**Background**

Mines must survey and sample tailings ponds and pit lakes. The shores are soft mud, and neither boats nor people can cross them safely. We need an unmanned, battery-driven amphibious survey robot, propelled by screws and driven by remote control. The buyer is an integrator who fits it with instruments for one mine at a time and maintains it in a site workshop with hand tools.

**Goals**

- Run 8 hours on a charge at an average 1.1 kW.
- Reach 12 km/h on firm ground and 2 knots afloat, and climb a 15-degree firm bank fully laden.
- Carry 900 N of instruments. Their frame has six M8 bolts in two rows 560 mm apart, at 150 mm pitch, round an open middle.
- Lower and recover 20 kg of samplers in 180 m of water.
- Carry a 33/200 kHz echo sounder, wet when afloat and safe from the ground ashore.

**Constraints**

- Two vehicles must fit in a 20 ft container: door 2.34 m wide and 2.28 m high, 5.9 m long inside. Each may take 2.6 m of length. Rod antennas and flag may come off.
- At most 480 kg without instruments, for a light unbraked trailer.
- 200 mm of ground clearance between the screws.
- One puncture must not sink it, even laden.
- Abrasive slurry, pH 5 to 8.5. No free oil aboard, since it takes water samples.
- Stops on the vehicle and on the remote must work if the computer fails or one power switch sticks.
- Batteries must be exchangeable on site, no unit over 15 kg.
- Ten vehicles a year, at a works cost of at most €60,000 each.

The maker is a general engineering shop with welding, machining, sheet and tube work and coating. It buys in castings, forgings, mouldings, composites, printed parts, gears and electronics from regular suppliers.

The designer's answer:

**Floating on what drives it**

I start with weight. My budget is 411 kg, but adding up the pieces gives about 442 kg with cables. Until one is weighed I use the higher figure. With 900 N of instruments that makes 534 kg, so the screws must displace well over 534 litres.

Two long screws would be simplest. But when both turn the same way to roll sideways, their opposite threads push in opposite directions on the two sides, and the vehicle spins. With four screws, the front and rear of each side have opposite hands, so their thrusts cancel in line and it rolls straight. To go ahead, front and rear turn opposite ways.

Each drum is 485 mm in diameter with a 660 mm barrel and two cones, 900 mm in all. Four displace about 590 litres. Drums of 400 mm would give about 400 litres and sink. Much larger ones run into the container door: at 636 mm over the flights, the vehicle is already 2,082 mm wide.

Two bulkheads part each drum into three chambers of about 49 litres. With one flooded, 541 litres remain against 534 kg, too little with samplers on the line. So four blocks of closed-cell PVC foam, 102 litres in all, are glued under the frame's cross beams. Their undersides lie 482 mm above the ground, near the laden waterline. Each chamber has a plug for draining and air testing.

The flights have three starts and a 900 mm lead. At 121 rpm that is 1.8 m/s, or 3.5 knots without slip, so 2 knots allows 43% slip.

Moulded plastic drums would need a mould for each hand, for only twenty drums of each a year. The cost aim decides for sheet: 4 mm barrels laser-cut and rolled, 3 mm cones spun over one mandrel, all in 5052-H32. Each barrel flight is three equal 5 mm sections, so one press form per hand serves them all. The 6061 hub rings are faced, bored and tapped after welding, both ends to one axis, because welding pulls the drum.

**Keeping the motors out of the water**

On a 15-degree bank, 534 kg needs 1,360 N, plus about 510 N of rolling resistance at a tenth of the weight. At a 318 mm radius, shared by four, that is 148 N m a screw. A 9 N m motor through 16:1 and 18:12 at 90% gives 194 N m, and about 400 N m at peak. At 2,900 rpm the rims run at 14.5 km/h. The 16 N m brake holds 384 N m at the screw.

Motors inside the drums would save a transmission but would lie under water whenever the vehicle floats. I put them on the frame, with their axes 768 mm above the ground. The laden waterline is near 480 mm. A sealed drop housing on each side carries two chains down to the front and rear screws.

The chain pulls 400 N m / 54.9 mm = 7.3 kN at peak. Single-row 12B breaks at 28.9 kN, a factor of four. I take the duplex at 57.8 kN, because flights strike stones and the drive reverses. It runs in grease, so there is no oil bath. The motor adapter slides on the housing to take up 12 mm, or 2% of chain wear.

Cast housings would need patterns for twenty a year. Again cost decides: laser-cut 16 mm cheeks, pocketed 11 mm deep, are welded to a rolled wrap, and the seats are machined afterwards.

Each drum and its shaft turn as one on two self-aligning bearings, which forgive the weldments' errors. A 22208 roller bearing at the housing takes the thrust both ways, ideally 2π × 400 / 0.9 = 2.8 kN at peak. The chain pulls 50 mm beyond it: 369 N m on a 40 mm journal bored to 25 is 69 MPa of bending in the 316 shaft, or 95 MPa with the torque. The outer bearing floats 1.5 mm each way on a fixed stub. If the laden vehicle lands on one screw, half of 5.2 kN acts 34 mm from the strut's eye and bends the 20 mm stub to 115 MPa. Landing on the barrel's outer end puts 88% there: about 200 MPa before any shock, and annealed 316 yields near 205. The stub needs a thicker pin or stronger steel.

**A frame round an open well**

The lower frame's rim is 50 x 76 x 3 mm box tube in 6061, with a pipe ring above it. Solid pillars join the two and carry the drop housings. A 12 mm strap under each pillar keeps the thin rail square against the drive torque. Sawn tube and laser-cut plate need no tooling beyond welding and drilling jigs.

The instrument frame bolts to rivet nuts in two cross beams, 560 mm apart. Half of 900 N in the middle of an 830 mm span is 93 N m, or under 10 MPa even at the bolt and drain holes. Between them is a clear well of 376 x 522 mm.

A winch over the front end would pull 400 N at 1.13 m, a trimming moment of 450 N m. I send the line up to a sheave under the roof and down the well instead, 53 mm from the middle: 21 N m. Lifting 20 kg on the full 118 mm spool takes 11.6 N m; the motor gives 15. A clutch slips at 15 N m, and a swivel breaks away at 400 N if the samplers snag. The spool holds 200 m of 1 mm line.

The echo sounder hangs on a 440 mm arm that swings down into the water. Lifting it takes about 6 N m of the motor's 20, and a clutch yields at 25 N m if the head strikes. Two satellite antennas about 1.55 m apart on the cage give heading.

**Power, stops and cables**

Four packs of 51.8 V and 50 Ah hold 10.4 kWh. One large battery would be 59 kg; each pack is 14.8 kg and lifts out from above. The battery lids screw into steel rivet nuts, since they will be opened often.

Two contactors in series feed the drives. The vehicle's button and the remote's relays break two separate wired channels, which also drop the brakes and the controllers' torque enable. The computer enables the contactors and brakes, but a stop drops them whatever it does.

Cables pass the well in two ducts. None crosses a screw's joint; only the sounder's and its angle sensor's leads twist, through 90 degrees.

**Assembly and service**

Drums, frame, housings and cage are welded first, and the drums are trued and leak-tested. Shaft and pinion go in as cartridges. The chain is joined through a 60 mm port, drawn taut and clamped before reducer and motor go on. Drums, caps and struts follow, then winch and sounder, foam, boxes, cage and end panels. A drum comes off with its strut and six bolts at the drive plate.

**Check**

- Container: met; 2,082 mm wide, 2,362 mm long, 1,491 mm high to the cameras with rods and flag off, where 2,340, 2,600 and 2,280 are allowed.
- Mass: 442 kg by tally against 480; met on paper, to be weighed. Thicker drum skins must stay within the 38 kg left.
- Instruments: met for strength and bolt pattern. Only about 56 litres of the drums' buoyancy remain, and a 400 N snag takes 41 of them; the foam adds 102. Stability when laden is to be tested.
- Samplers: met, 20 kg and 200 m of line for 180 m of water. The spool has no level wind, so slack line needs watching. An open spool could draw in fingers, so a fixed sheet guard encloses it. Its 4 mm slots lie in its end and show only the spool's flange, so slack line can be seen only through the snout; 4 mm slots over the line must still be cut in its round wall. The line leaves by a snout, whose 20 mm slot lies 140 mm from the spool; ISO 13857 asks for 120.
- Endurance: 10.4 / 1.1 = 9.4 hours, if new packs give their full rated energy; to be tested. Packs of 44 Ah would give 8.3 hours, and a 4% loss would already miss the target. These must be replaced once they have lost 15%.
- Land speed: met, 14.5 km/h for the 12 asked. Bank: torque met, grip to be tested. Speed afloat: to be tested.
- Clearance: met, 233 mm under the housing's drain plug; 200 is needed.
- Puncture: afloat in volume by 541 + 102 - 534 = 109 litres laden, and by 68 with a 400 N snag. Without the foam and its 6 kg, 13 litres would be left, and the samplers alone would sink it. If thicker drum skins take all the 38 kg left, 30 litres stay in hand in a snag. Staying upright isn't shown: the lost 49 litres lie 723 mm off the middle and heel it with about 350 N m. The tilt, estimated at 19 degrees for 520 kg on the drums alone, must be worked out for 534 kg with the foam, and in a snag; foam may have to go farther out. Then it is to be tested, and not with samplers on the line. The foam's glue needs inspection, since mud drags at the blocks.
- Echo sounder: met; its face is 87 mm above the screws' ground line when down, well under water, and the stowed head clears the ground by 535 mm.
- Slurry: the aluminium suits the pH; wear is to be tested. Weld life is missed: a flight bearing on a stone puts an estimated 41 to 56 MPa into the drum skin at rated torque, too much for long weld life, and about 100 MPa at peak, which can yield welded 5052. Flight welds need inspection after rock. Each flight crosses all three chambers, so cracks could flood more than one; the barrels must be thicker, and perhaps the 3 mm cones under the flights' tips too, by a stress calculation still to be done, at about 11 kg a millimetre for the four barrels and 4 kg for the eight cones.
- No free oil: met, but greasing the outer seals pushes some grease out, so it must be done ashore and wiped.
- Stops: met by layout, to be tested on stands.
- Battery units: met on paper, 14.8 kg of at most 15; a bought pack must be weighed.
- Hand tools: drums, motors and battery lids unbolt with them; changing the pressed bearings isn't shown, and is to be tried.
- Cost: not costed; parts and shop hours must be summed against €60,000 before release. Tool-free housings, sheet drums, repeated flight sections and catalogue drives serve it.

For the buyer: the model that follows doesn't have the thicker drum skins yet, nor stronger stubs, nor the guard's slots over the line. We can't release it for building until the skins' stress and the punctured tilt are worked out and the drums, the stubs and the guard are put right.

design.py (build123d, millimetres) builds the pieces and their assembly, and ends with product, the parts list, where each made piece names the folder of its shop programs. Its other words: bodies: what moves as one, the first standing still; joins: how the copies of a body hold; joints: a tree, each at 0 in the pose drawn; couples: gears, screws, belts and cables; followers: pushed along until they touch; cables: drawn only; order: each copy with the way it comes from, and how far; show: about six seconds of the product at work; digs: goes into the ground; carries: the load of its use; yearly: how many are made in a year; spec: the ratings, loads, sizes and flows of such a product; drives: what moves each axis; tools: tool points with their payload; balances: it walks, flies, swims or balances; tolerances: datums, sizes and fits that matter, by piece. Part 1 of 5:

FILE: design.py
"""Four-screw amphibious survey rover. X runs across, Y along the screws; the front, with the stop button, is at -Y."""

from math import acos, asin, ceil, copysign, cos, hypot, pi, radians, sin, tan

from build123d import *


# ---------------------------------------------------------------- screws
SCREW_X, SCREW_Y, FLIGHT_R = 723, 590, 318  # the middle of a screw; its axis is FLIGHT_R over the floor
DRUM_R, BARREL_L, DRUM_L = 242.5, 660, 900
DRUM_T, CONE_T, BULKHEAD_T, SEAM_GAP, FLIGHT_GAP = 4, 3, 1.5, 0.3, 0.1
BULKHEAD_Z = 135  # two bulkheads part a drum into three chambers of 49 litres
CONE_ANGLE, CONE_BEND_R, CONE_SET_IN = 47, 6, 2
LEAD, STARTS, FLIGHT_T, FLIGHT_SECTIONS = 900, 3, 5, 3  # along the barrel a flight is butt welded from equal sections
TIP_SWEEP, TIP_RISE, TIP_EASE, TIP_R, TIP_CLIP = 90, 112, 0.4, 200, 32  # the flights' ends on the cones
FLIGHT_PHASE = (98, 69, 73, 98)
HUB_D, HUB_NECK_D, HUB_T, HUB_RECESS_D, HUB_PILOT, HUB_ROOM = 226, 214, 26, 170, 12, (166, 22)
HUB_FLANGE, HUB_BODY_D, HUB_LOBE_R, HUB_LOBE_FILLET = 10, 178, 10, 9  # behind its flange the ring keeps only a lobe round each thread
HUB_PCD, HUB_BOLTS, HUB_THREAD = 194, 6, 17
CAP_D, CAP_T, CAP_SPIGOT, CAP_BOSS_D, CAP_BOSS = 238, 10, 10, 68, 12
SPIGOT_BORE, PLATE_BOSS_D = 152, 112  # the spigots of hub cap and drive plate are rings
STUB_BEARING, SEAL_SLEEVE_T, SLEEVE_GRIP = (25, 52, 18), 1.5, 0.08  # self-aligning 2205-2RS; the main shaft's cassette seal has its own hard sleeve
STUB_SEAL, STUB_SLEEVE, STUB_SLEEVE_Z = (35, 52, 8), (30, 35, 17), 7.5  # two plain lip seals slide along a hard sleeve as the stub floats
STUB_COLLAR_D, STUB_PLAY, STUB_GRIP = 34, 0.02, 0.02  # the bearing's seat is f6, and the sleeve's n6
STUB_NIPPLE, STUB_WAY, STUB_CROSS, STUB_GROOVE = (8, 8), 7, 2.5, (3, 29)  # grease goes from the stub's end to between the lips, and out past the outer one
STUB_D, STUB_THREAD, STUB_SEAT_Z, STUB_SHIM = 20, 16, -14, 2  # a pack of 0 to 4 takes up the weldments' scatter
STUB_FLOAT, STUB_FLAT, STUB_WASHER = 1.5, (1.5, 14), (17, 30, 3)  # the outer bearing's float each way; depth and length of the flat for the lock bolt
STUB_PRESS, JOURNAL_PRESS = 0.025, 0.01  # the middles of N7 and k6, for the rings that turn under their load
DOWEL, DOWEL_HOLE = (10, 24), 9.98  # reamed through both pieces at assembly
FIT, SPIGOT_FIT, PRESS = 0.04, 0.14, 0.03  # on the diameter: play of a slip fit and of a sealed spigot, and the main bearing's grip in aluminium

# ---------------------------------------------------------------- drop housings; z from the rover's middle, y up the housing
LEAN, DROP = 15, 466  # DROP suits 64 links of new chain
SLACKEN, TAKE_UP = 2, 12  # the motor adapter slides down to join the chain, and up to take up 2% of wear
HOUSING_R, HOUSING_Z, CHEEK_T, WRAP_T, HOUSING_LID_T, HOUSING_LID_Z = 74, 80, 16, 4, 6, 100
MOUNT_T, MOUNT_W, MOUNT_Z, MOUNT_BOLT_Z, WING_Y = 12, 176, (695, 830), (720, 757, 794), 350
COVER_Y, COVER_L, COVER_T, COVER_PITCH, COVER_ROWS, WINDOW = 405, 276, 4, 55, 5, (116, 236)
GASKET_T, GASKET_STOP = 4, (5.3, 9, 2.7)  # closed-cell EPDM foam, squeezed down to a ring at each screw
PORT_AT, PORT_D, PORT_RING, PORT_PCD, PORT_CAP = (26, 212), 60, 66, 83, (94, 8)  # a round port in each cheek, in line with the outer run, takes the chain's joining link
WRAP_SEAM_Y = 25  # the outer wall is butt welded to the wrap just over the screws' axis
CHEEK_POCKETS, CHEEK_POCKET = ((80, 168), (256, 405)), (108, 11, 10)  # on the inside: from and to; width, depth and corner
COVER_THREAD, CHEEK_THREAD, CHEEK_DRILL, END_THREAD, MOUNT_DOWEL_Z = 9, 12.5, 14.5, 18, 738.5
CARRIER_SEAT_D, CARRIER_D, CARRIER_PCD, CARRIER_SCREWS = 120, 150, 134, 6
CARRIER_NOSE_Z, CARRIER_FLANGE_Z, CARRIER_END_Z, CARRIER_BODY_D, CARRIER_BORE = 60, 100, 122, 104, 66
GREASE_Z, GREASE_THREAD, GREASE_WAY = 107, 7, 3  # between seal and bearing
DRAIN_D, DRAIN_L, DRAIN_THREAD, DRAIN_PLAY = 22, 12, 12, 0.2  # at the housing's lowest point, M12 x 1.5
MAIN_BEARING, MAIN_BEARING_Z, MAIN_SEAL = (40, 80, 23), 69, (50, 72, 12)  # spherical roller bearing 22208: drum and shaft turn as one on two self-aligning bearings
MAIN_CLIP, MAIN_CLIP_GROOVE, SPACER_D = (72, 2.5), (83.5, 2.65), 49  # DIN 472 80: bore and thickness; its groove
SHAFT_END_Z, SHAFT_THREAD, SHAFT_SEAT_D, SHAFT_FLANGE_D, SHAFT_FLANGE_Z, SHAFT_PCD = 3, 30, 35, 98, (124, 138), 74
SHAFT_BORE, SHAFT_BORE_Z = 25, 70  # hollow from the flange to the bearing
CHAIN_PITCH, ROLLER_D, CHAIN_INNER, CHAIN_PLATE, LINKS = 19.05, 12.07, 11.68, 16.1, 64  # ISO 606 12B-2
CHAIN_ROWS, CHAIN_W, CHAIN_PIN = 19.46, 38.8, (5.72, 42.2)  # between its rows, over its plates, and its pins; the joining link's clip faces the other chain
WHEEL_TEETH, PINION_TEETH, TOOTH_W, TOOTH_TIP, CHAIN_Z, SPROCKET_Z = 18, 12, 10.8, 4, 30, (14, 52)
WHEEL_KEY, PINION_KEY, REDUCER_KEY, AUX_KEY = (10, 8, 32, 5), (8, 7, 32, 4), (8, 7, 56, 4), (5, 5, 16, 3)  # DIN 6885 A: width, height, length, depth in the shaft
PINION_D, PINION_BEARING, PINION_BEARING_Z, PINION_END_Z = 25, (30, 62, 16), (58, 168), 248  # 6206-2RS
ADAPTER_SEAT_D, ADAPTER_D, ADAPTER_FOOT_T, ADAPTER_SCREW_X, ADAPTER_PITCH = 84, 112, 18, 65, 28
ADAPTER_CHAMBER = (90, 104, 160)  # hollow between its bearings: diameter, from and to
ADAPTER_RING, FACE_GROOVE_DEPTH, ADAPTER_RELIEF, DRAW_THREAD = 102, 2.3, (57, 88, 8.5), 24  # the O-ring under the foot; the flange's notches for the driver: x, length, radius
FLANGE_W, FLANGE_D, FLANGE_T, FLANGE_PCD, PILOT_D, PILOT_L = 132, 170, 14, 145, 80, 6  # size 120 servo gearbox flange
PILOT_CORD, PILOT_GROOVE = 2, (83.1, 2.7)  # the O-ring round the pilot
REDUCER_Z, REDUCER_L, REDUCER_D, REDUCER_RATIO = 190, 220, 120, 16
MOTOR_L, MOTOR_AF, MOTOR_SHAFT_D = 135, 130, 19
MOTOR_LEADS, MOTOR_LEAD_Y, MOTOR_LEAD_Z, MOTOR_GLAND_D = (33, 16, -16, -33), 78, (12, 40), 15  # across the motor: the glands of three phase leads, and the signal plug
MOTOR_SHIELD, MOTOR_RIB = (1.5, 12), 3  # the end shields and the case's corners stand proud
CLAMP_AT, CLAMP_PLUG_X, CLAMP_SCREW, CLAMP_THREAD = (16, 198), 58, 6, 15  # the screw of the gearbox's clamping hub, class 12.9
MOTOR_KEY, MOTOR_KEY_Z = (6, 6, 28, 3.5), -24  # DIN 6885 A; it carries the torque, and the clamp takes out its play
BRAKE_D, BRAKE_L, BRAKE_PCD, BRAKE_DISC = 124, 26, 112, (96, 6)  # flat size 10: 630 N of spring on two linings at a radius of 42
ENCODER_D, ENCODER_L, ENCODER_PCD = 36, 12, 46
END_CAP_D, END_CAP_BORE, END_CAP_L, END_CAP_T = 135, 130, 65, 3
END_CAP_SEAT, END_CAP_RING, END_CAP_SCREW, END_CAP_THREAD = 18, 4.5, 5, 11  # the cap slides over the motor's end shield and an O-ring; four screws hold it by its rim
SEAT_LEAD_IN = 0.8
CORD, GROOVE_W, GROOVE_DEPTH = 3, 4, 2.35  # O-rings

# ---------------------------------------------------------------- frame
RAIL_W, RAIL_H, WALL, TUBE_R = 50, 76, 3, 5
RAIL_X, RAIL_Z, FRAME_Y = 440, 660, 1130
BEAM_W, BAY_BEAM_Y, BOX_BEAM_Y = 38, 280, (580, 880)
DUCT, DUCT_X, DUCT_L, PAYLOAD_X = (40, 60, 2), 208, 700, (-150, 0, 150)  # the cables pass the well in two ducts; the payload is bolted to the bay beams
TOP_D, TOP_X, TOP_Y, TOP_Z = 48, 481, 965, 912
POST_D, POST_Y = 44, 1100
PILLAR_W, PILLAR_T, PILLAR_Y = 50, 32, 52
STRAP_T, STRAP_LAND, STRAP_R = 12, 7, 4  # under each pillar and the side rail; the land round the pillar takes the fillet weld
SLEEVE_D, SLEEVE_HOLE = 16, 16.2  # welded through the frame's tubes at each bolt and dressed flush
CAGE_THREAD = 22
DECK_BAR, DECK_BAR_Y, DECK_RAIL_D, DECK_RAIL_Y = 32, -520, 38, 510
PANEL_T, PANEL_DROP, PANEL_LAP, PANEL_SCREW_DROP, PANEL_PITCH = 2, 26, 6, 42, 205
LEDGE_T, LEDGE_W, LEDGE_L, SIDE_PANEL_Y = 6, 38, 890, 510
LOW_LEDGE_L, LOW_SCREW_X, LOW_SCREW_DROP = 800, 380, 245
RIVET_NUTS = {5: (7, 9, 17), 8: (11, 13, 24)}  # countersunk, closed end; thread: shank, head, length
RIVET_PLAIN, LONG_GRIP = 5, 5  # the plain shank that bulges, for walls to 3.5; in the battery rims it is longer, for walls of 4.5 to 7
BUTTON_X, BUTTON_DROP, BUTTON_HOLE = 291, 150, 22.5  # 22 mm panel mount
CHARGE_HOLE, CHARGE_NECK, CHARGE_BACK = 32.5, 32, 58  # the charging socket, in the rear panel
LUG_T, LUG_R, LUG_REACH, SHACKLE_PIN = 12, 24, 27, 12
LUG_ROOT, DOUBLER = 62, (44, 74, 8)  # the doubler leads the tow's pull into the beam's top and bottom walls
STRUT, STRUT_WALL, STRUT_ANGLE, STRUT_Y, EYE_L, EYE_NOSE = 38, 5, 48, 1088, 56, 26
BRACE, BRACE_ANGLE, BRACE_X = 25, 21, 182
PLATE_T, CORNER_Y, CORNER_LOW_Z, CORNER_BOLTS = 6, 970, 560, ((995, 650), (995, 682), (1050, 650), (1050, 682))
GUSSET_T, GUSSET_L = 5, 130
CLEAT_L, CLEAT_LEGS, CLEAT_BOLTS = 96, (64, 82), ((-28, -18), (28, -18), (-28, 18), (28, 18))
SQUARE_COPE, ROUND_COPE, POST_COPE, BRACE_TAILS = 18, 16, 10, (30, 21)  # how far a tube ends short of the axis that it is coped to
WHIP_TAB, WHIP_TAB_T, WHIP_Y, WHIP_L, WHIP_D, WHIP_SPRING = 40, 12, 1102, 2560, 11, 120
FOAM, FOAM_X = (285, 640, 140), 252.5  # four blocks under the box beams, clear of the flights, the sounder's arm and the beams' drains

# ---------------------------------------------------------------- cage and roof
HOOP_D, STAY_D, CAGE_WALL, HOOP_BEND_R, CAGE_LEAN, HOOP_SHOE = 28, 25, 2, 85, 13.5, 70
FOOT, FOOT_SPREAD, MID_FOOT_Y, CORNER_FOOT_IN = (124, 44, 5), 37, 580, 42
KNEE, EAVE = (775, 1150), (258, 1380)
KNEE_STAY_OFF, ROOF_STAY_OFF, NOTCH_PLAY, CAGE_COPE = 36, 22, 0.8, 7
ROOF, ROOF_T, ROOF_WINDOW, ROOF_WINDOW_X = (770, 500), 3, (150, 230), 195
GNSS_PLATE, GNSS_D, GNSS_H, GNSS_PITCH = 104, 78, 22, 56
MASTS = ((-262, 225, 0), (-273, -225, 0), (290, -150, -90))  # x, y, and the turn of the bracket
RIB_T, RIB_COPE, RIB_OFF = 6, 9, 68  # under the roof, before and behind the sheave
MAST_D, MAST_L, MAST_STEP, MAST_FOOT, MAST_W, MAST_T, MAST_SCREW = 21, (820, 580), 48, 42, 44, 5, (-54, 12)
CAMERAS, CAMERA_D, CAMERA_L, CAMERA_H, CAMERA_PITCH = ((-325, 30, -90), (20, -222, 0)), 54, 100, 60, 30
RADIO, RADIO_AT, RECEIVER, RECEIVER_AT = (160, 240, 63), (0, 55), (70, 56, 50), (280, -202)
GROMMET_HOLE = 12
SHEAVE_D, SHEAVE_W, SHEAVE_Y, SHEAVE_Z, SHEAVE_GROOVE, BUSH_D, BUSH_L = 108, 20, -102, 1308, 6, 16, 21
SHEAVE_VEE, KEEPER_GAP, KEEPER_ANGLES = (2, 17), 0.5, (45, 120)  # the groove's width at root and rim; two keepers hold a slack line in it
HANGER_W, HANGER_FOOT, HANGER_LOW, HANGER_SCREWS = 120, 38, 92, ((-42, 26), (10, 26))
HANGER_CORNER, WEIGHT_D, WEIGHT_Z = 45, 46, 1150
LIMIT_AT, LIMIT_PITCH, LIMIT_BODY, LIMIT_PIVOT = (2, -78), 22, (20, 36, 40), 20  # the switch's screws from the sheave's axis, and its lever's pivot below them
LIMIT_RING, LIMIT_RING_Z, LIMIT_SWING = (30, 43, 4), -100, 12
FAIRLEAD_Y, FAIRLEAD_Z, FAIRLEAD_T, FAIRLEAD_SCREW_Y = 22, -82, 12, (27, 37)  # between the hangers, just over the ring: a line that trails by 30 degrees still clears it
EYELET_D, EYELET_BORE, EYELET_FLANGE = 12, 4, (16, 2)

# ---------------------------------------------------------------- winch and sonar
WINCH_Y, WINCH_Z, WINCH_X, WINCH_D, WINCH_L, WINCH_PCD = -500, 1012, 38, 60, 270, 46
WINCH_BRACKET_T, WINCH_BRACKET_W, WINCH_FOOT, WINCH_SCREW_X = 5, 70, 80, (70, 100)
# 200 m of line, laid 80% full, leaves 4 of flange; the fleet angle to the sheave is under 2 degrees
SPOOL_D, SPOOL_CORE, SPOOL_W, SPOOL_FLANGE, SPOOL_GAP, LINE_D, LINE_T = 126, 68, 50, 8, 8, 118, 1
SPOOL_RECESS_D, SPOOL_COVER, SPOOL_PCD, SPOOL_THREAD = 52, (72, 2), 60, 7
WINCH_CLUTCH, WINCH_SLIP = (45, 30, 12, 16), 15  # diameter, seat, flange and grip; N m: it slips at 256 N on the full spool and 435 N on the core
GUARD_T, GUARD_R, GUARD_L, GUARD_PCD, GUARD_TURN, GUARD_EAR = 2, 67, 66, 152, 110, 7  # round the spool
GUARD_SNOUT = (200, (30, 62), (38, 58))  # its reach from the spool's axis along the line, and its width there and at the mouth: a slot of 20, 140 from the spool
AUX_SHAFT_D, AUX_PILOT_D, AUX_HUB = 14, 32, 40
SONAR_SHAFT_D, SONAR_PILOT_D, SONAR_KEY = 25, 44, (8, 7, 32, 4)
TILT_SENSOR, TILT_AT, TILT_PITCH, TILT_THREAD = (56, 28, 16), 95, 44, 10  # on the arm, behind the clutch
SONAR_AT, SONAR_PLATE_X, SONAR_PITCH, SONAR_ARM = (BAY_BEAM_Y + 68, 585), 60, 60, (440, 30, 20)
SONAR_D, SONAR_H, SONAR_PLATE_T, SONAR_PCD = 100, 52, 10, 72
CLUTCH_D, CLUTCH_SEAT_D, CLUTCH_FLANGE = 58, 40, 8  # lets the arm yield when it strikes
SONAR_CLUTCH = (CLUTCH_D, CLUTCH_SEAT_D, CLUTCH_FLANGE, SONAR_ARM[2])

# ---------------------------------------------------------------- boxes: size, and where their middles lie
BOX_T, RIM_W, RIM_T, LID_T, TRAY_T, TAB, TAB_HOLE = 2, 20, 6, 3, 6, 24, 12
PACK_BOX, PACK_BOX_X = (176, 700, 225), 349
POWER_BOX, END_BOX_Y = (826, 360, 222), 730
CONTROL_BOX = (464, 360, 222)
CONTROL_BOX_X = (POWER_BOX[0] - CONTROL_BOX[0]) / 2
PACK, PACK_Y, PACK_HANDLE, PACK_PAD_T, PACK_MAT_T, PACK_TRAY_T = (128, 320, 188), 167, 27, 20, 3, 12
PACK_LEAD_IN, POLE_AT, POLE, POLE_PLUG = 5, (18, 70), (14, 14), (22, 26, 16, 40)  # a pack's poles; their plugs: cap's diameter and height, barrel's diameter and reach
VENT = 12  # membrane vents, M12 x 1.5
GLANDS = {16: (8, 20), 20: (10.5, 24), 25: (18.5, 30), 40: (28, 46)}  # thread: bore, across flats
LOW_GLAND_Z, HIGH_GLAND_Z, PACK_GLAND_Z, PACK_GLAND_X = 46, 164, 209, 45  # over the floor of the box
DRIVER_X, DRIVER_Y, DRIVER_PLUG = (-195, -325, 195, 325), -20, 24
BOARD, BOARD_AT, BOARD_INSET, STANDOFF_L, BOARD_PLUG_H = (190, 80, 1.6), (265, 112), 5, 10, 8
BOARD_PLUGS = {"J1": (-74, 29), "J2": (28, 29), "J3": (-12, 29), "J4": (-18, -29), "J5": (-54, -29), "J6": (18, -29), "J7": (54, -29), "J8": (62, 29), "J9": (-42, 29)}
BOARD_PROPS = ((0, -19), (0, 19))  # two more standoffs bear the middle
MODULE_FOOT, MODULE_LUG, TERMINAL_H, SOCKET = 5, 20, 8, 5
# Bought electrics, their bodies and places in their box
POWER_MODULES = {
    "Motor controller": ((116, 120, 56), [(x, DRIVER_Y) for x in DRIVER_X]),
    "Terminal block": ((110, 40, 56), [(0, -85)]),
    "Fuse block": ((110, 40, 56), [(0, 5)]),
    "Main fuse": ((84, 30, 40), [(-95, 115)]),
    "Contactor": ((56, 60, 72), [(40, 105), (106, 15)]),
    "Converter": ((160, 64, 46), [(-270, 114)]),
    "Charge fuse": ((40, 56, 40), [(135, 105)]),
}
CONTROL_MODULES = {
    "Computer": ((170, 120, 62), [(-105, -55)]),
    "Navigation unit": ((70, 56, 36), [(45, -100)]),
    "Ethernet switch": ((90, 60, 32), [(145, -60)]),
    "Echo sounder": ((110, 60, 44), [(-120, 75)]),
    "Winch and sonar driver": ((110, 60, 44), [(60, 75)]),
    "Stop terminals": ((56, 30, 30), [(70, 5)]),
    "Tool relay": ((50, 56, 44), [(172, 35)]),
}
BATTERY_X, ISOLATOR_X, LINK_X, SIGNAL_X, STOP_X, LOOM_X = (15, 45), (-120, -40), 165, 205, 240, -362  # where the cables leave the boxes
WINCH_LEAD_X, LIMIT_LEAD_X, REMOTE_X, SONAR_LEAD_X, ECHO_LEAD_X, TILT_LEAD_X, CHARGE_X = 378, 345, 275, 120, 88, 58, 135
# Glands and vents: x, z, thread, and the wall (-1 at -Y, 1 at +Y)
POWER_GLANDS = [
    *[(x + side * copysign(DRIVER_PLUG, x), LOW_GLAND_Z, m, -1) for x in DRIVER_X for side, m in ((-1, 25), (1, 16))],
    *[(s * x, LOW_GLAND_Z, 20, -1) for s in (-1, 1) for x in BATTERY_X], *[(x, HIGH_GLAND_Z, 25, 1) for x in (*ISOLATOR_X, CHARGE_X)],
    *[(x, HIGH_GLAND_Z, m, -1) for x, m in ((LINK_X, 25), (SIGNAL_X, 16), (STOP_X, 16), (LOOM_X, 40), (-100, VENT))],
]
CONTROL_GLANDS = [(x - CONTROL_BOX_X, HIGH_GLAND_Z, m, wall) for x, m, wall in (
    (LINK_X, 25, 1), (SIGNAL_X, 16, 1), (STOP_X, 16, 1), (STOP_X, 16, -1), (WINCH_LEAD_X, 16, 1), (SONAR_LEAD_X, 16, 1), (ECHO_LEAD_X, 16, 1), (310, VENT, 1),
    (TILT_LEAD_X, 16, 1), (LIMIT_LEAD_X, 16, 1), (REMOTE_X, 16, 1))]
PACK_GLANDS = [(-PACK_GLAND_X, PACK_GLAND_Z, 20, 1), (PACK_GLAND_X, PACK_GLAND_Z, 20, 1), (0, PACK_GLAND_Z, VENT, -1)]

# ---------------------------------------------------------------- sizes that follow
PITCH = {3: 0.5, 4: 0.7, 5: 0.8, 6: 1, 8: 1.25, 10: 1.5, 12: 1.75, 16: 2}
CLEAR = {3: 3.4, 4: 4.5, 5: 5.5, 6: 6.6, 8: 9, 10: 11, 12: 13.5, 16: 17}
RAIL_OUT, RAIL_IN = RAIL_X + RAIL_W / 2, RAIL_X - RAIL_W / 2
DECK_Z, BELLY_Z = RAIL_Z + RAIL_H / 2, RAIL_Z - RAIL_H / 2
HUB_IN, HUB_OUT = SCREW_Y - DRUM_L / 2, SCREW_Y + DRUM_L / 2
MOUNT_X = RAIL_OUT + PILLAR_T + MOUNT_T
HOUSING_TOP = (SCREW_X - MOUNT_X - HOUSING_R * cos(radians(LEAN))) / sin(radians(LEAN))
CHEEK_Z = HOUSING_Z - CHEEK_T
MOTOR_Z = REDUCER_Z + REDUCER_L
TAIL_Z = MOTOR_Z + MOTOR_L
WHEEL_R, PINION_R = (CHAIN_PITCH / 2 / sin(pi / n) for n in (WHEEL_TEETH, PINION_TEETH))
FOOT_Z = TOP_Z + TOP_D / 2 + FOOT[2]
ROOF_Z = EAVE[1] + HOOP_D / 2
DECK_BAR_TOP = TOP_Z + DECK_BAR / 2
LINE_Y = SHEAVE_Y + SHEAVE_D / 2 - SHEAVE_GROOVE + 1
SLOPE_L = hypot(POST_Y - TOP_Y, TOP_Z - DECK_Z)
POST_L = hypot(TOP_X - RAIL_X, SLOPE_L) - POST_COPE
SIDE_L = hypot(TOP_X - RAIL_X, TOP_Z - DECK_Z)
COVER_SCREWS = [(s * (HOUSING_Z - CHEEK_T / 2), (k - (COVER_ROWS - 1) / 2) * COVER_PITCH) for s in (-1, 1) for k in range(COVER_ROWS)]
PANEL_SCREWS = [(k * PANEL_PITCH, -PANEL_SCREW_DROP) for k in range(-2, 3)]
LOW_PANEL_SCREWS = [(k * LOW_SCREW_X, -LOW_SCREW_DROP) for k in (-1, 0, 1)]
BOARD_HOLES = [(i * (BOARD[0] / 2 - BOARD_INSET), j * (BOARD[1] / 2 - BOARD_INSET)) for i in (-1, 1) for j in (-1, 1)] + list(BOARD_PROPS)
UP = (Align.CENTER, Align.CENTER, Align.MIN)
DOWN = (Align.CENTER, Align.CENTER, Align.MAX)
CUT = Mode.SUBTRACT


# ---------------------------------------------------------------- shared features
def circle(pcd, count, start=0):
    return [(pcd / 2 * cos(radians(start + 360 * k / count)), pcd / 2 * sin(radians(start + 360 * k / count))) for k in range(count)]


def section(*corners):
    """The half section of a turned piece, from (diameter, z) or (diameter, z, chamfer)."""
    spots, points = [Vector(c[0] / 2, c[1]) for c in corners], []
    for k, (corner, spot) in enumerate(zip(corners, spots)):
        beside = (spots[k - 1], spots[(k + 1) % len(spots)])
        points += [spot + (other - spot).normalized() * corner[2] for other in beside] if len(corner) > 2 else [spot]
    with BuildSketch(Plane.XZ) as half:
        Polygon(*points, align=None)
    return half.sketch


def groove(d, z):
    """The corners of an O-ring groove in a spigot for the bore d, going up z."""
    root = d - 2 * GROOVE_DEPTH
    return (d - SPIGOT_FIT, z - GROOVE_W / 2), (root, z - GROOVE_W / 2), (root, z + GROOVE_W / 2), (d - SPIGOT_FIT, z + GROOVE_W / 2)


def holes(plane, spots, d, depth=None):
    with Locations(plane), Locations(*spots):
        Cylinder(d / 2, depth or 2000, align=DOWN if depth else Align.CENTER, mode=CUT)


def tap_drill(d):
    return round(d - PITCH[d] + 0.01, 1)


def tapped(plane, spots, d, depth):
    """Blind threads, drilled three pitches deeper."""
    holes(plane, spots, d, depth)
    holes(plane, spots, tap_drill(d), depth + 3 * PITCH[d])


def rivet_nut_seats(top, spots, size=5):
    shank, head, _ = RIVET_NUTS[size]
    with Locations(Plane.XY.offset(top)), Locations(*spots):
        CounterSinkHole(shank / 2, head / 2, RIM_T, 90)


def key_seat(shaft_d, key, z, sides=(1,)):
    for s in sides:
        with BuildSketch(Plane.YZ.offset(s * (shaft_d / 2 - key[3]))) as slot:
            with Locations((0, z)):
                SlotOverall(key[2], key[0], rotation=90)
        extrude(slot.sketch, s * key[1], mode=CUT)


def keyway_top(bore, key):
    return bore / 2 - key[3] + key[1] + 0.3


def keyed_bore(bore, key, length=600, keys=1):
    Cylinder(bore / 2, length, mode=CUT)
    with PolarLocations(0, keys):
        Box(keyway_top(bore, key), key[0], length, align=(Align.MIN, Align.CENTER, Align.CENTER), mode=CUT)


def box_tube(w, h, wall=WALL, r=TUBE_R, plane=Plane.XY):
    with BuildSketch(plane) as tube:
        RectangleRounded(w, h, r)
        RectangleRounded(w - 2 * wall, h - 2 * wall, r - wall, mode=CUT) if r > wall else Rectangle(w - 2 * wall, h - 2 * wall, mode=CUT)
    return tube.sketch


def round_tube(d, wall, plane=Plane.XY):
    with BuildSketch(plane) as tube:
        Circle(d / 2)
        Circle(d / 2 - wall, mode=CUT)
    return tube.sketch


def folded(points, t, r, plane):
    """The section of a folded sheet whose middle line runs through the points; r is the inner radius."""
    with BuildSketch(plane) as strip:
        with BuildLine():
            FilletPolyline(*points, radius=r + t / 2)
        trace(line_width=t)
    return strip.sketch


def along(a, b):
    """The place of a tube that runs from a to b: z along it, x in the upright plane through it."""
    way = (b - a).normalized()
    return Plane(a, x_dir=way.cross(Vector(0, 0, 1)).cross(way), z_dir=way)


def notch(place, at, way, d):
    """The saddle where a tube at that place meets another, of diameter d."""
    spot = place.to_local_coords(at)
    with Locations(Plane(spot, z_dir=place.to_local_coords(at + way) - spot)):
        Cylinder(d / 2, 300, mode=CUT)


def level_foot(place):
    split(bisect_by=Plane((0, 0, 0), z_dir=place.to_local_coords(place.origin + Vector(0, 0, 1))), keep=Keep.TOP)


# ---------------------------------------------------------------- screws; z along the axis, from the middle of the drum
# Each chamber has a plug midway between two flights. Rolled to the bottom it shows and drains any water, and it takes the air test
DRUM_DRAINS = [Plane((DRUM_T - DRUM_R, 0, k * LEAD / STARTS), x_dir=(0, 0, 1), z_dir=(-1, 0, 0)) for k in (-1, 0, 1)]


def make_barrel():
    with BuildPart() as barrel:
        extrude(round_tube(2 * DRUM_R, DRUM_T), BARREL_L / 2, both=True)
        for drain in DRUM_DRAINS:
            holes(drain.offset(2 * DRUM_T), [(0, 0)], DRAIN_D + DRAIN_PLAY, 3 * DRUM_T)
    return barrel.part


def make_bulkhead():  # the barrel's seam is drawn shut round it, and it is welded from the nearer end
    with BuildPart() as disc:
        Cylinder(DRUM_R - DRUM_T - FLIGHT_GAP, BULKHEAD_T)
    return disc.part


CONE_DEPTH = (DRUM_L - BARREL_L) / 2 - CONE_SET_IN - CONE_T
CONE_RIM_R = DRUM_R - CONE_T * cos(radians(CONE_ANGLE)) - SEAM_GAP
CONE_FLAT_R = CONE_RIM_R - CONE_DEPTH * tan(radians(CONE_ANGLE))


def make_cone():
    """The flat end's inner face lies at z = 0, and the cone opens upward."""
    lean = radians(CONE_ANGLE)
    rim = Vector(CONE_RIM_R + CONE_T / 2 * cos(lean), CONE_DEPTH - CONE_T / 2 * sin(lean))
    corner = (CONE_FLAT_R + CONE_T / 2 * tan(pi / 4 - lean / 2), -CONE_T / 2)
    with BuildPart() as cone:
        revolve(folded([(HUB_NECK_D / 2 + SEAM_GAP, -CONE_T / 2), corner, rim], CONE_T, CONE_BEND_R, Plane.XZ), Axis.Z)
    return cone.part


def hub_ring_section(stock=0):
    """With stock, as it is welded in: the face stands proud, and the pilot is not yet bored."""
    neck, (room, floor) = CONE_SET_IN + CONE_T, HUB_ROOM
    mouth = [(room, stock)] if stock else [(HUB_RECESS_D, 0, 1), (HUB_RECESS_D, -HUB_PILOT), (room, -HUB_PILOT)]
    return section((0, -HUB_T), (HUB_D, -HUB_T), (HUB_D, -neck, 0.5), (HUB_NECK_D, -neck), (HUB_NECK_D, stock), *mouth, (room, -floor), (0, -floor))


def make_hub_ring():  # closes the drum; faces, pilots and blind threads of both ends are cut in line in the welded drum, to 0.05 of run-out
    with BuildPart() as ring:
        revolve(hub_ring_section(), Axis.Z)
        with BuildSketch(Plane.XY.offset(-HUB_T)) as waste:
            Circle(HUB_D)
            Circle(HUB_BODY_D / 2, mode=CUT)
            with PolarLocations(0, HUB_BOLTS // 2, angular_range=180):
                SlotCenterToCenter(HUB_PCD, 2 * HUB_LOBE_R, mode=CUT)
            fillet([v for v in waste.vertices() if abs(hypot(v.X, v.Y) - HUB_BODY_D / 2) < 0.01], HUB_LOBE_FILLET)
        extrude(amount=HUB_T - HUB_FLANGE, mode=CUT)
        tapped(Plane.XY, circle(HUB_PCD, HUB_BOLTS), 8, HUB_THREAD)
    return ring.part


def barrel_line(angle):
    """Root radius, rim radius, height, and rise per radian of a flight on the barrel."""
    return DRUM_R + FLIGHT_GAP, FLIGHT_R, LEAD * angle / 360, LEAD / 2 / pi


def tip_line(angle):
    """The same on a cone, from the barrel's end: the lead eases off toward the hub."""
    u = angle / TIP_SWEEP
    z, rise = TIP_RISE * u * (1 + TIP_EASE * (1 - u)), TIP_RISE * (1 + TIP_EASE * (1 - 2 * u)) / radians(TIP_SWEEP)
    flank = CONE_RIM_R + CONE_T / cos(radians(CONE_ANGLE)) - (z - 0.6 * FLIGHT_T) * tan(radians(CONE_ANGLE))
    return flank - 2 * FLIGHT_GAP, FLIGHT_R - (FLIGHT_R - TIP_R) * u, z, rise


def flight_sections(line, angles, hand):
    """Radial sections through a flight of even thickness."""
    faces = []
    for angle in angles:
        root, rim, z, rise = line(angle)
        inner, outer = (FLIGHT_T / 2 * hypot(1, rise / r) for r in (root, rim))
        corners = [(root, 0, z - inner), (rim, 0, z - outer), (rim, 0, z + outer), (root, 0, z + inner)]
        faces.append(Face(Wire.make_polygon(corners)).rotate(Axis.Z, hand * angle))
    return faces


BARREL_SWEEP = 360 * BARREL_L / LEAD
FLIGHT_SWEEP = BARREL_SWEEP / FLIGHT_SECTIONS - 0.08  # of one section; leaves a root gap for the butt welds


def barrel_flight(hand):
    with BuildPart() as flight:
        loft(flight_sections(barrel_line, [FLIGHT_SWEEP * (k / 10 - 0.5) for k in range(11)], hand))
    return flight.part


def tip_flight(hand):
    with BuildPart() as flight:
        loft(flight_sections(tip_line, [TIP_SWEEP * k / 10 for k in range(11)], hand))
        with BuildSketch(Plane.XY.offset(-FLIGHT_T)):
            with Locations((0, hand * (TIP_R + 6))):
                Rectangle(TIP_CLIP * 1.5, TIP_CLIP * 1.5, rotation=45)
        extrude(amount=2 * TIP_RISE, mode=CUT)
    return flight.part


def make_right_flight():
    return barrel_flight(1)


def make_left_flight():
    return barrel_flight(-1)


def make_right_flight_tip():
    return tip_flight(1)


def make_left_flight_tip():
    return tip_flight(-1)


STUB_SEAL_Z = CAP_T + CAP_BOSS - 2 * STUB_SEAL[2]


def make_hub_cap():
    """The outer bearing is pressed in up to its shoulder; z = 0 on the hub ring."""
    top, seal, seat, spigot = CAP_T + CAP_BOSS, STUB_SEAL, STUB_BEARING[1] - STUB_PRESS, HUB_RECESS_D - SPIGOT_FIT
    floor, lip, nose = STUB_SEAT_Z + STUB_BEARING[2], STUB_BEARING[1] - 7, STUB_SEAT_Z - 2
    with BuildPart() as cap:
        revolve(section((seat, nose, 1), (CAP_BOSS_D, nose, 1), (CAP_BOSS_D, 0), (SPIGOT_BORE, 0), (SPIGOT_BORE, -CAP_SPIGOT), (spigot, -CAP_SPIGOT, 1),
                        *groove(HUB_RECESS_D, -CAP_SPIGOT / 2), (spigot, 0), (CAP_D, 0, 0.5), (CAP_D, CAP_T, 1.5), (CAP_BOSS_D, CAP_T), (CAP_BOSS_D, top, 1),
                        (seal[1], top, 0.5), (seal[1], STUB_SEAL_Z), (lip, STUB_SEAL_Z), (lip, floor), (seat, floor)), Axis.Z)
        holes(Plane.XY, circle(HUB_PCD, HUB_BOLTS), CLEAR[8])
    return cap.part


EYE_Z = STRUT_Y - HUB_OUT
STUB_CLIP_Z = STUB_SEAT_Z - STUB_FLOAT
STUB_END_Z, STUB_GREASE_Z = EYE_Z + STRUT / 2 + 26, STUB_SLEEVE_Z + STUB_SLEEVE[2] / 2


def make_stub_axle():  # stands still in the strut's eye; the lock bolt bears on its flat while the nut is tightened to 50 N m; z = 0 on the hub ring
    seat, land, shoulder = STUB_BEARING[0] - STUB_PLAY, STUB_SLEEVE[0] + STUB_GRIP, STUB_SEAT_Z + STUB_BEARING[2] + STUB_FLOAT
    eye_in, eye_out, pin, collar = EYE_Z - STRUT / 2 - STUB_SHIM, EYE_Z + STRUT / 2, STUB_D - FIT, STUB_SLEEVE_Z + STUB_SLEEVE[2]
    low, high = (STUB_GREASE_Z + s * STUB_GROOVE[0] / 2 for s in (-1, 1))
    with BuildPart() as stub:
        revolve(section((0, STUB_CLIP_Z - 3.5), (seat, STUB_CLIP_Z - 3.5, 0.5), (seat, STUB_CLIP_Z - 1.3), (23.9, STUB_CLIP_Z - 1.3), (23.9, STUB_CLIP_Z),  # DIN 471 groove
                        (seat, STUB_CLIP_Z), (seat, shoulder), (land, shoulder, 0.8), (land, low), (STUB_GROOVE[1], low), (STUB_GROOVE[1], high), (land, high), (land, collar),
                        (STUB_COLLAR_D, collar), (STUB_COLLAR_D, eye_in, 0.5), (pin, eye_in), (pin, eye_out - 3, 0.8),
                        (13, eye_out - 3), (13, eye_out + 1), (STUB_THREAD, eye_out + 1), (STUB_THREAD, STUB_END_Z, 1.5), (0, STUB_END_Z)), Axis.Z)
        holes(Plane.XY.offset(STUB_END_Z), [(0, 0)], *STUB_NIPPLE)
        holes(Plane.XY.offset(STUB_END_Z), [(0, 0)], STUB_WAY, STUB_END_Z - low)
        holes(Plane.YZ.offset(land / 2), [(0, STUB_GREASE_Z)], STUB_CROSS, land / 2)
        with Locations((0, STUB_FLAT[0] - STUB_D / 2, EYE_Z)):
            Box(STUB_D, STUB_D, STUB_FLAT[1], align=(Align.CENTER, Align.MAX, Align.CENTER), mode=CUT)
    return stub.part


# ---------------------------------------------------------------- drives; z from the middle of the drop housing
FLANGE_DOWELS = circle(SHAFT_PCD, 2, 90)


def make_drive_plate():
    web, top, spigot = SHAFT_FLANGE_Z[1], HUB_IN + CAP_SPIGOT, HUB_RECESS_D - SPIGOT_FIT
    with BuildPart() as plate:
        revolve(section((40, web), (SHAFT_FLANGE_D, web), (SHAFT_FLANGE_D, HUB_IN - CAP_T, 1), (CAP_D, HUB_IN - CAP_T, 1.5), (CAP_D, HUB_IN, 0.5),
                        (spigot, HUB_IN), (spigot, top, 1), (SPIGOT_BORE, top), (SPIGOT_BORE, HUB_IN), (PLATE_BOSS_D, HUB_IN), (PLATE_BOSS_D, top), (40, top, 0.5)), Axis.Z)
        holes(Plane.XY, circle(HUB_PCD, HUB_BOLTS) + circle(SHAFT_PCD, 6), CLEAR[8])
        holes(Plane.XY, FLANGE_DOWELS, DOWEL_HOLE)
    return plate.part


def make_screw_shaft():  # two keys and two dowels carry the reversing torque
    seat, journal, land, flange = SHAFT_SEAT_D - FIT / 2, MAIN_BEARING[0] + JOURNAL_PRESS, MAIN_SEAL[0], SHAFT_FLANGE_D - SPIGOT_FIT
    start, shoulder = SPROCKET_Z[0] + 1, MAIN_BEARING_Z + MAIN_BEARING[2]
    with BuildPart() as shaft:
        revolve(section((0, SHAFT_END_Z), (SHAFT_THREAD, SHAFT_END_Z, 1.2), (SHAFT_THREAD, start - 3), (27.7, start - 3), (27.7, start), (seat, start, 0.5),
                        (seat, SPROCKET_Z[1] + 1), (journal, SPROCKET_Z[1] + 1, 0.8), (journal, shoulder), (land, shoulder, 1), (land, SHAFT_FLANGE_Z[0]),
                        (flange, SHAFT_FLANGE_Z[0], 1), (flange, SHAFT_FLANGE_Z[1], 1), (0, SHAFT_FLANGE_Z[1])), Axis.Z)
        holes(Plane.XY.offset(SHAFT_FLANGE_Z[1]), circle(SHAFT_PCD, 6), 8, SHAFT_FLANGE_Z[1] - SHAFT_FLANGE_Z[0])
        holes(Plane.XY.offset(SHAFT_FLANGE_Z[1]), FLANGE_DOWELS, DOWEL_HOLE, SHAFT_FLANGE_Z[1] - SHAFT_FLANGE_Z[0])
        holes(Plane.XY.offset(SHAFT_FLANGE_Z[1]), [(0, 0)], SHAFT_BORE, SHAFT_FLANGE_Z[1] - SHAFT_BORE_Z)
        key_seat(SHAFT_SEAT_D, WHEEL_KEY, KEY_Z, (1, -1))
    return shaft.part


KEY_Z = sum(SPROCKET_Z) / 2 + 1
O_RING_Z = HOUSING_Z - CHEEK_T / 2 + 1
GREASE = Plane((0, CARRIER_BODY_D / 2, GREASE_Z), x_dir=(1, 0, 0), z_dir=(0, 1, 0))


def make_bearing_carrier():
    """A shoulder and a circlip hold the bearing both ways; fresh grease passes through it into the housing."""
    seat, spigot, shoulder = MAIN_BEARING[1] - PRESS, CARRIER_SEAT_D - SPIGOT_FIT, MAIN_BEARING_Z + MAIN_BEARING[2]
    seal_floor, clip_d, clip_z = CARRIER_END_Z - MAIN_SEAL[2], MAIN_CLIP_GROOVE[0], MAIN_BEARING_Z - MAIN_CLIP_GROOVE[1]
    with BuildPart() as carrier:
        revolve(section((seat, CARRIER_NOSE_Z, 1), (spigot, CARRIER_NOSE_Z, 1), *groove(CARRIER_SEAT_D, O_RING_Z), (spigot, HOUSING_Z), (CARRIER_D, HOUSING_Z, 0.5),
                        (CARRIER_D, CARRIER_FLANGE_Z, 1.5), (CARRIER_BODY_D, CARRIER_FLANGE_Z), (CARRIER_BODY_D, CARRIER_END_Z, 1.5), (MAIN_SEAL[1], CARRIER_END_Z, 1),
                        (MAIN_SEAL[1], seal_floor), (CARRIER_BORE, seal_floor), (CARRIER_BORE, shoulder), (seat, shoulder), (seat, MAIN_BEARING_Z),
                        (clip_d, MAIN_BEARING_Z), (clip_d, clip_z), (seat, clip_z)), Axis.Z)
        holes(Plane.XY, circle(CARRIER_PCD, CARRIER_SCREWS), CLEAR[6])
        tapped(GREASE, [(0, 0)], 6, GREASE_THREAD)
        holes(GREASE, [(0, 0)], GREASE_WAY, CARRIER_BODY_D / 2)
    return carrier.part


def make_bearing_spacer():  # the shaft's nut clamps sprocket, spacer and inner ring against the shoulder
    length, bore = MAIN_BEARING_Z - SPROCKET_Z[1], MAIN_BEARING[0] + 0.2
    with BuildPart() as spacer:
        revolve(section((bore, 0, 0.5), (SPACER_D, 0, 0.5), (SPACER_D, length, 0.5), (bore, length, 0.5)), Axis.Z)
    return spacer.part


def make_pinion_shaft():  # from quenched and tempered bar; its outer end plugs into the reducer's hollow output
    end, journal, collar = PINION_D - FIT / 2, PINION_BEARING[0] + JOURNAL_PRESS, 37
    start, inner, outer = SPROCKET_Z[0] + 1, PINION_BEARING_Z[0] + PINION_BEARING[2], PINION_BEARING_Z[1]
    with BuildPart() as shaft:
        revolve(section((0, start), (end, start, 1), (end, SPROCKET_Z[1]), (journal, SPROCKET_Z[1], 0.5), (journal, inner), (collar, inner, 0.5), (collar, outer, 0.5),
                        (journal, outer), (journal, outer + PINION_BEARING[2], 0.5), (end, outer + PINION_BEARING[2]), (end, PINION_END_Z, 1), (0, PINION_END_Z)), Axis.Z)
        tapped(Plane((0, 0, start), z_dir=(0, 0, -1)), [(0, 0)], 8, END_THREAD)
        key_seat(PINION_D, PINION_KEY, PINION_KEY_Z, (1, -1))
        key_seat(PINION_D, REDUCER_KEY, REDUCER_KEY_Z, (1, -1))
    return shaft.part


PINION_KEY_Z, REDUCER_KEY_Z = KEY_Z - 0.5, PINION_END_Z - 3 - REDUCER_KEY[2] / 2


def make_pinion_sleeve():  # parts the outer rings of the pinion's bearings; 0.1 short, so that it never braces them
    length, d = PINION_BEARING_Z[1] - PINION_BEARING_Z[0] - PINION_BEARING[2] - 0.1, PINION_BEARING[1] - 0.2
    with BuildPart() as sleeve:
        revolve(section((54, 0, 0.5), (d, 0, 0.5), (d, length, 0.5), (54, length, 0.5)), Axis.Z)
    return sleeve.part


SLIDE_Y, SLIDE_L = (TAKE_UP - SLACKEN) / 2, TAKE_UP + SLACKEN  # the middle of the adapter's travel, and its length
ADAPTER_SLOTS = [(s * ADAPTER_SCREW_X, k * ADAPTER_PITCH) for s in (-1, 1) for k in (-1, 0, 1)]
DRAW_Z = HOUSING_Z + ADAPTER_FOOT_T / 2


def make_motor_adapter():
    """Its square foot slides on the cheek: a screw in the housing's lid draws the chain taut, and six screws in slots clamp it."""
    seat, spigot, nose, foot = PINION_BEARING[1], ADAPTER_SEAT_D - SPIGOT_FIT, PINION_BEARING_Z[0] - 5, HOUSING_Z + ADAPTER_FOOT_T
    neck, (relief_x, relief_l, relief_r), (chamber, low, high) = REDUCER_Z - FLANGE_T, ADAPTER_RELIEF, ADAPTER_CHAMBER
    with BuildPart() as adapter:
        revolve(section((seat - 8, nose, 0.5), (spigot, nose, 1), (spigot, HOUSING_Z), (FLANGE_D, HOUSING_Z), (FLANGE_D, foot), (ADAPTER_D, foot),
                        (ADAPTER_D, neck), (FLANGE_D, neck), (FLANGE_D, REDUCER_Z), (PILOT_GROOVE[0], REDUCER_Z, 0.4),
                        (PILOT_GROOVE[0], REDUCER_Z - PILOT_GROOVE[1]), (PILOT_D, REDUCER_Z - PILOT_GROOVE[1], 0.4), (PILOT_D, REDUCER_Z - PILOT_L),
                        (seat, REDUCER_Z - PILOT_L, 0.5), (seat, high), (chamber, high), (chamber, low), (seat, low), (seat, PINION_BEARING_Z[0]), (seat - 8, PINION_BEARING_Z[0])), Axis.Z)
        Box(2 * HOUSING_R, FLANGE_W, REDUCER_Z, align=UP, mode=Mode.INTERSECT)
        with BuildSketch(Plane.XY.offset(neck)):
            with PolarLocations(FLANGE_W / 2, 2):
                Rectangle(FLANGE_W, FLANGE_W, align=(Align.MIN, Align.CENTER))
            with PolarLocations(relief_x, 2):
                RectangleRounded(FLANGE_W, relief_l, relief_r, align=(Align.MIN, Align.CENTER))
        extrude(amount=FLANGE_T, mode=CUT)
        with BuildSketch(Plane.XY.offset(HOUSING_Z)):
            with Locations(*ADAPTER_SLOTS):
                SlotCenterToCenter(SLIDE_L, CLEAR[8], rotation=90)
        extrude(amount=ADAPTER_FOOT_T, mode=CUT)
        holes(Plane.XY.offset(REDUCER_Z), circle(FLANGE_PCD, 4, 45), 8, FLANGE_T)
        tapped(Plane((0, FLANGE_W / 2, DRAW_Z), z_dir=(0, 1, 0)), [(0, 0)], 8, DRAW_THREAD)
    return adapter.part


END_CAP_SCREWS = [Plane((x, y, END_CAP_SCREW), x_dir=(0, 0, 1), z_dir=(x, y, 0)) for x, y in circle(END_CAP_D, 4, 45)]


def make_motor_cap():
    floor = END_CAP_L - END_CAP_T
    with BuildPart() as cap:
        revolve(section((END_CAP_BORE, 0, SEAT_LEAD_IN), (END_CAP_D, 0, 0.3), (END_CAP_D, END_CAP_L, 2), (0, END_CAP_L), (0, floor), (END_CAP_BORE, floor)), Axis.Z)
        for screw in END_CAP_SCREWS:
            holes(screw, [(0, 0)], CLEAR[4], END_CAP_D - END_CAP_BORE)
    return cap.part


CHAIN_SLOPE = asin((WHEEL_R - PINION_R) / DROP)
HOUSING = Plane((SCREW_X, 0, FLIGHT_R), x_dir=(cos(radians(LEAN)), 0, sin(radians(LEAN))), z_dir=(0, -1, 0))
PORT_SCREWS = circle(PORT_PCD, 4, 45)

def housing_cheek(side):
    """Its outer face lies at z = 0 and looks along side. Blind threads keep the housing tight."""
    wing = HOUSING.to_local_coords(Vector(MOUNT_X, 0, MOUNT_Z[0] + 8))
    with BuildPart() as cheek:
        with BuildSketch():
            Circle(HOUSING_R)
            Polygon((HOUSING_R, 0), (HOUSING_R, HOUSING_TOP), (-HOUSING_R, HOUSING_TOP), (wing.X, wing.Y), (-HOUSING_R, WING_Y), (-HOUSING_R, 0), align=None)
        extrude(amount=-side * CHEEK_T)
        axle, motor = (Plane((0, y, 0), x_dir=(1, 0, 0), z_dir=(0, 0, side)) for y in (0, DROP + SLIDE_Y))
        with Locations(axle):
            CounterSinkHole(CARRIER_SEAT_D / 2, CARRIER_SEAT_D / 2 + SEAT_LEAD_IN, CHEEK_T, 90)
        with BuildSketch(motor):
            SlotCenterToCenter(SLIDE_L, ADAPTER_SEAT_D, rotation=90)
        extrude(amount=-CHEEK_T, mode=CUT)
        extrude(round_tube(ADAPTER_RING + 2 * GROOVE_W, GROOVE_W, motor), -FACE_GROOVE_DEPTH, mode=CUT)
        port = Plane(PORT_AT, x_dir=(1, 0, 0), z_dir=(0, 0, side))
        holes(port, [(0, 0)], PORT_D)
        extrude(round_tube(PORT_RING + 2 * GROOVE_W, GROOVE_W, port), -FACE_GROOVE_DEPTH, mode=CUT)
        tapped(port, PORT_SCREWS, 4, COVER_THREAD)
        with BuildSketch(Plane.XY.offset(-side * CHEEK_T)):
            for low, high in CHEEK_POCKETS:
                with Locations((0, (low + high) / 2)):
                    RectangleRounded(CHEEK_POCKET[0], high - low, CHEEK_POCKET[2])
        extrude(amount=side * CHEEK_POCKET[1], mode=CUT)
        for face, screws, size in ((axle, circle(CARRIER_PCD, CARRIER_SCREWS), 6), (motor, ADAPTER_SLOTS, 8)):
            holes(face, screws, size, CHEEK_THREAD)
            holes(face, screws, tap_drill(size), CHEEK_DRILL)
        tapped(Plane((HOUSING_R, COVER_Y, -side * CHEEK_T / 2), x_dir=(0, 1, 0), z_dir=(1, 0, 0)), [(y, 0) for _, y in COVER_SCREWS[:COVER_ROWS]], 4, COVER_THREAD)
    return cheek.part


def make_left_cheek():
    return housing_cheek(1)


def make_right_cheek():
    return housing_cheek(-1)


DRAIN = Plane(Vector(-sin(radians(LEAN)), -cos(radians(LEAN))) * (HOUSING_R - WRAP_T), x_dir=(0, 0, 1), z_dir=(-sin(radians(LEAN)), -cos(radians(LEAN)), 0))
COVER = Plane((HOUSING_R, COVER_Y, 0), x_dir=(0, 0, -1), z_dir=(1, 0, 0))


def make_port_cap():
    with BuildPart() as cap:
        Cylinder(PORT_CAP[0] / 2, PORT_CAP[1], align=UP)
        holes(Plane.XY, PORT_SCREWS, CLEAR[4])
    return cap.part


def make_housing_wrap():
    outside, inside = HOUSING_R, HOUSING_R - WRAP_T
    with BuildPart() as wrap:
        with BuildSketch():
            with BuildLine():
                Polyline((outside, 0), (outside, WRAP_SEAM_Y), (inside, WRAP_SEAM_Y), (inside, 0))
                Polyline((-outside, 0), (-outside, HOUSING_TOP), (-inside, HOUSING_TOP), (-inside, 0))
                for r in (outside, inside):
                    CenterArc((0, 0), r, 180, 180)
            make_face()
        extrude(amount=CHEEK_Z, both=True)
        holes(DRAIN.offset(2 * WRAP_T), [(0, 0)], DRAIN_D + DRAIN_PLAY, 3 * WRAP_T)
    return wrap.part


def make_housing_wall():
    """From the middle of its window; its outer face lies at z = 0."""
    with BuildPart() as wall:
        with BuildSketch():
            with Locations((0, HOUSING_TOP - COVER_Y)):
                Rectangle(2 * CHEEK_Z, HOUSING_TOP - WRAP_SEAM_Y, align=(Align.CENTER, Align.MAX))
            RectangleRounded(*WINDOW, 12, mode=CUT)
        extrude(amount=-WRAP_T)
    return wall.part


def make_drain_boss():
    with BuildPart() as boss:
        extrude(round_tube(DRAIN_D, (DRAIN_D - DRAIN_THREAD) / 2), DRAIN_L)
    return boss.part


DRAW_SCREWS = [(0, s * DRAW_Z) for s in (-1, 1)]


def make_housing_lid():
    with BuildPart() as lid:
        Box(2 * HOUSING_R, 2 * HOUSING_LID_Z, HOUSING_LID_T, align=UP)
        holes(Plane.XY, DRAW_SCREWS, CLEAR[8])
        holes(Plane.XY, [(0, 0)], VENT)
    return lid.part


MOUNT_BOLTS = [(y, z - MOUNT_Z[0]) for y in (-PILLAR_Y, PILLAR_Y) for z in MOUNT_BOLT_Z]
MOUNT_DOWELS = [(y, MOUNT_DOWEL_Z - MOUNT_Z[0]) for y in (-PILLAR_Y, PILLAR_Y)]


def make_mount_plate():
    with BuildPart() as plate:
        with BuildSketch():
            RectangleRounded(MOUNT_W, MOUNT_Z[1] - MOUNT_Z[0], 4, align=(Align.CENTER, Align.MIN))
        extrude(amount=MOUNT_T)
        holes(Plane.XY, MOUNT_BOLTS, 8)
        holes(Plane.XY, MOUNT_DOWELS, DOWEL_HOLE)
    return plate.part


GASKET_HOLE = GASKET_STOP[1] - 0.6  # the gasket grips its stop rings


def cover_sheet(t, window):
    with BuildPart() as sheet:
        with BuildSketch():
            RectangleRounded(2 * HOUSING_Z + 2, COVER_L, 6)
            if window:
                RectangleRounded(*WINDOW, 12, mode=CUT)
        extrude(amount=t)
        holes(Plane.XY, COVER_SCREWS, GASKET_HOLE if window else CLEAR[4])
    return sheet.part


def make_housing_cover():
    return cover_sheet(COVER_T, False)


def make_cover_gasket():
    return cover_sheet(GASKET_T, True)


# ---------------------------------------------------------------- frame
RAIL_TAPS = [(POWER_BOX[0] / 2 + TAB_HOLE, s * y) for s in (-1, 1) for y in BOX_BEAM_Y] + [(PACK_BOX_X + PACK_BOX[0] / 2 + TAB_HOLE, s * BAY_BEAM_Y) for s in (-1, 1)]


def make_side_rail():
    with BuildPart() as rail:
        extrude(box_tube(RAIL_W, RAIL_H, plane=Plane.XZ), FRAME_Y - RAIL_W, both=True)
        holes(Plane.YZ, [(s * y, z - RAIL_Z) for s in (-1, 1) for y, z in CORNER_BOLTS], SLEEVE_HOLE)
        rivet_nut_seats(RAIL_H / 2, [(x - RAIL_X, y) for x, y in RAIL_TAPS])
    return rail.part


def make_end_beam():
    with BuildPart() as beam:
        extrude(box_tube(RAIL_W, RAIL_H, plane=Plane.YZ), RAIL_OUT, both=True)
        holes(Plane.XZ, [(s * BRACE_X + x, z) for s in (-1, 1) for x, z in CLEAT_BOLTS], SLEEVE_HOLE)
    return beam.part


def crush_sleeve(length):
    with BuildPart() as sleeve:
        extrude(round_tube(SLEEVE_D, (SLEEVE_D - CLEAR[8]) / 2), -length)
    return sleeve.part


def make_crush_sleeve():
    return crush_sleeve(RAIL_W)


def make_winch_sleeve():
    return crush_sleeve(DECK_BAR)


def make_cage_sleeve():  # takes a cage bolt, and keeps the rail tight
    with BuildPart() as sleeve:
        Cylinder(SLEEVE_D / 2, RAIL_W, align=DOWN)
        tapped(Plane.XY, [(0, 0)], 8, CAGE_THREAD)
    return sleeve.part


def cross_beam(taps, payload=()):
    with BuildPart() as beam:
        extrude(box_tube(BEAM_W, RAIL_H, plane=Plane.YZ), RAIL_IN, both=True)
        rivet_nut_seats(RAIL_H / 2, [(x, 0) for x in taps])
        for x in payload:
            rivet_nut_seats(RAIL_H / 2, [(x, 0)], 8)
        holes(Plane.XY.offset(WALL + 1 - RAIL_H / 2), [(0, 0)], 6.6, WALL + 1)  # vent and drain
    return beam.part


def make_cable_duct():
    with BuildPart() as duct:
        extrude(box_tube(*DUCT, r=4, plane=Plane.XZ), DUCT_L / 2, both=True)
    return duct.part


BAY_BEAM_TAPS = [s * (PACK_BOX_X - PACK_BOX[0] / 2 - TAB_HOLE) for s in (-1, 1)]
BOX_BEAM_TAPS = [CONTROL_BOX_X - CONTROL_BOX[0] / 2 - TAB_HOLE]


def make_bay_beam():
    return cross_beam(BAY_BEAM_TAPS, PAYLOAD_X)


def make_box_beam():
    return cross_beam(BOX_BEAM_TAPS)


def top_rail(half, bolts):
    """Along X, mitred at both ends; its long side lies toward -Y."""
    with BuildPart() as rail:
        extrude(round_tube(TOP_D, WALL, Plane.YZ), half + TOP_D, both=True)
        for s in (-1, 1):
            split(bisect_by=Plane((s * half, 0, 0), z_dir=(-s, -1, 0)), keep=Keep.TOP)
        holes(Plane.XY, [(-bolts, 0), (bolts, 0)], SLEEVE_HOLE)
    return rail.part


def make_top_side_rail():
    return top_rail(TOP_Y, MID_FOOT_Y)


def make_top_end_rail():
    return top_rail(TOP_X, TOP_X - CORNER_FOOT_IN)


def post_place(hand):
    return along(Vector(RAIL_X, hand * POST_Y, DECK_Z), Vector(TOP_X, hand * TOP_Y, TOP_Z))


def corner_post(hand):
    place, node = post_place(hand), Vector(TOP_X, hand * TOP_Y, TOP_Z)
    with BuildPart() as post:
        extrude(round_tube(POST_D, WALL, Plane.XY.offset(-POST_D)), POST_L + POST_D)
        level_foot(place)
        for way in (Vector(1, 0, 0), Vector(0, 1, 0)):
            notch(place, node, way, TOP_D + SEAM_GAP)
    return post.part


def make_left_post():
    return corner_post(-1)


def make_right_post():
    return corner_post(1)


def make_pillar():
    """z = 0 on the top rail's axis."""
    with BuildPart() as pillar:
        with BuildSketch(Plane.XY.offset(BELLY_Z - TOP_Z)):
            RectangleRounded(PILLAR_T, PILLAR_W, 2)
        extrude(amount=TOP_Z - BELLY_Z - SQUARE_COPE)
        holes(Plane.XZ, [(0, 0)], TOP_D + SEAM_GAP)
        holes(Plane.YZ, [(0, z - TOP_Z) for z in MOUNT_BOLT_Z], CLEAR[8])
        holes(Plane.YZ, [(0, MOUNT_DOWEL_Z - TOP_Z)], DOWEL_HOLE)
    return pillar.part
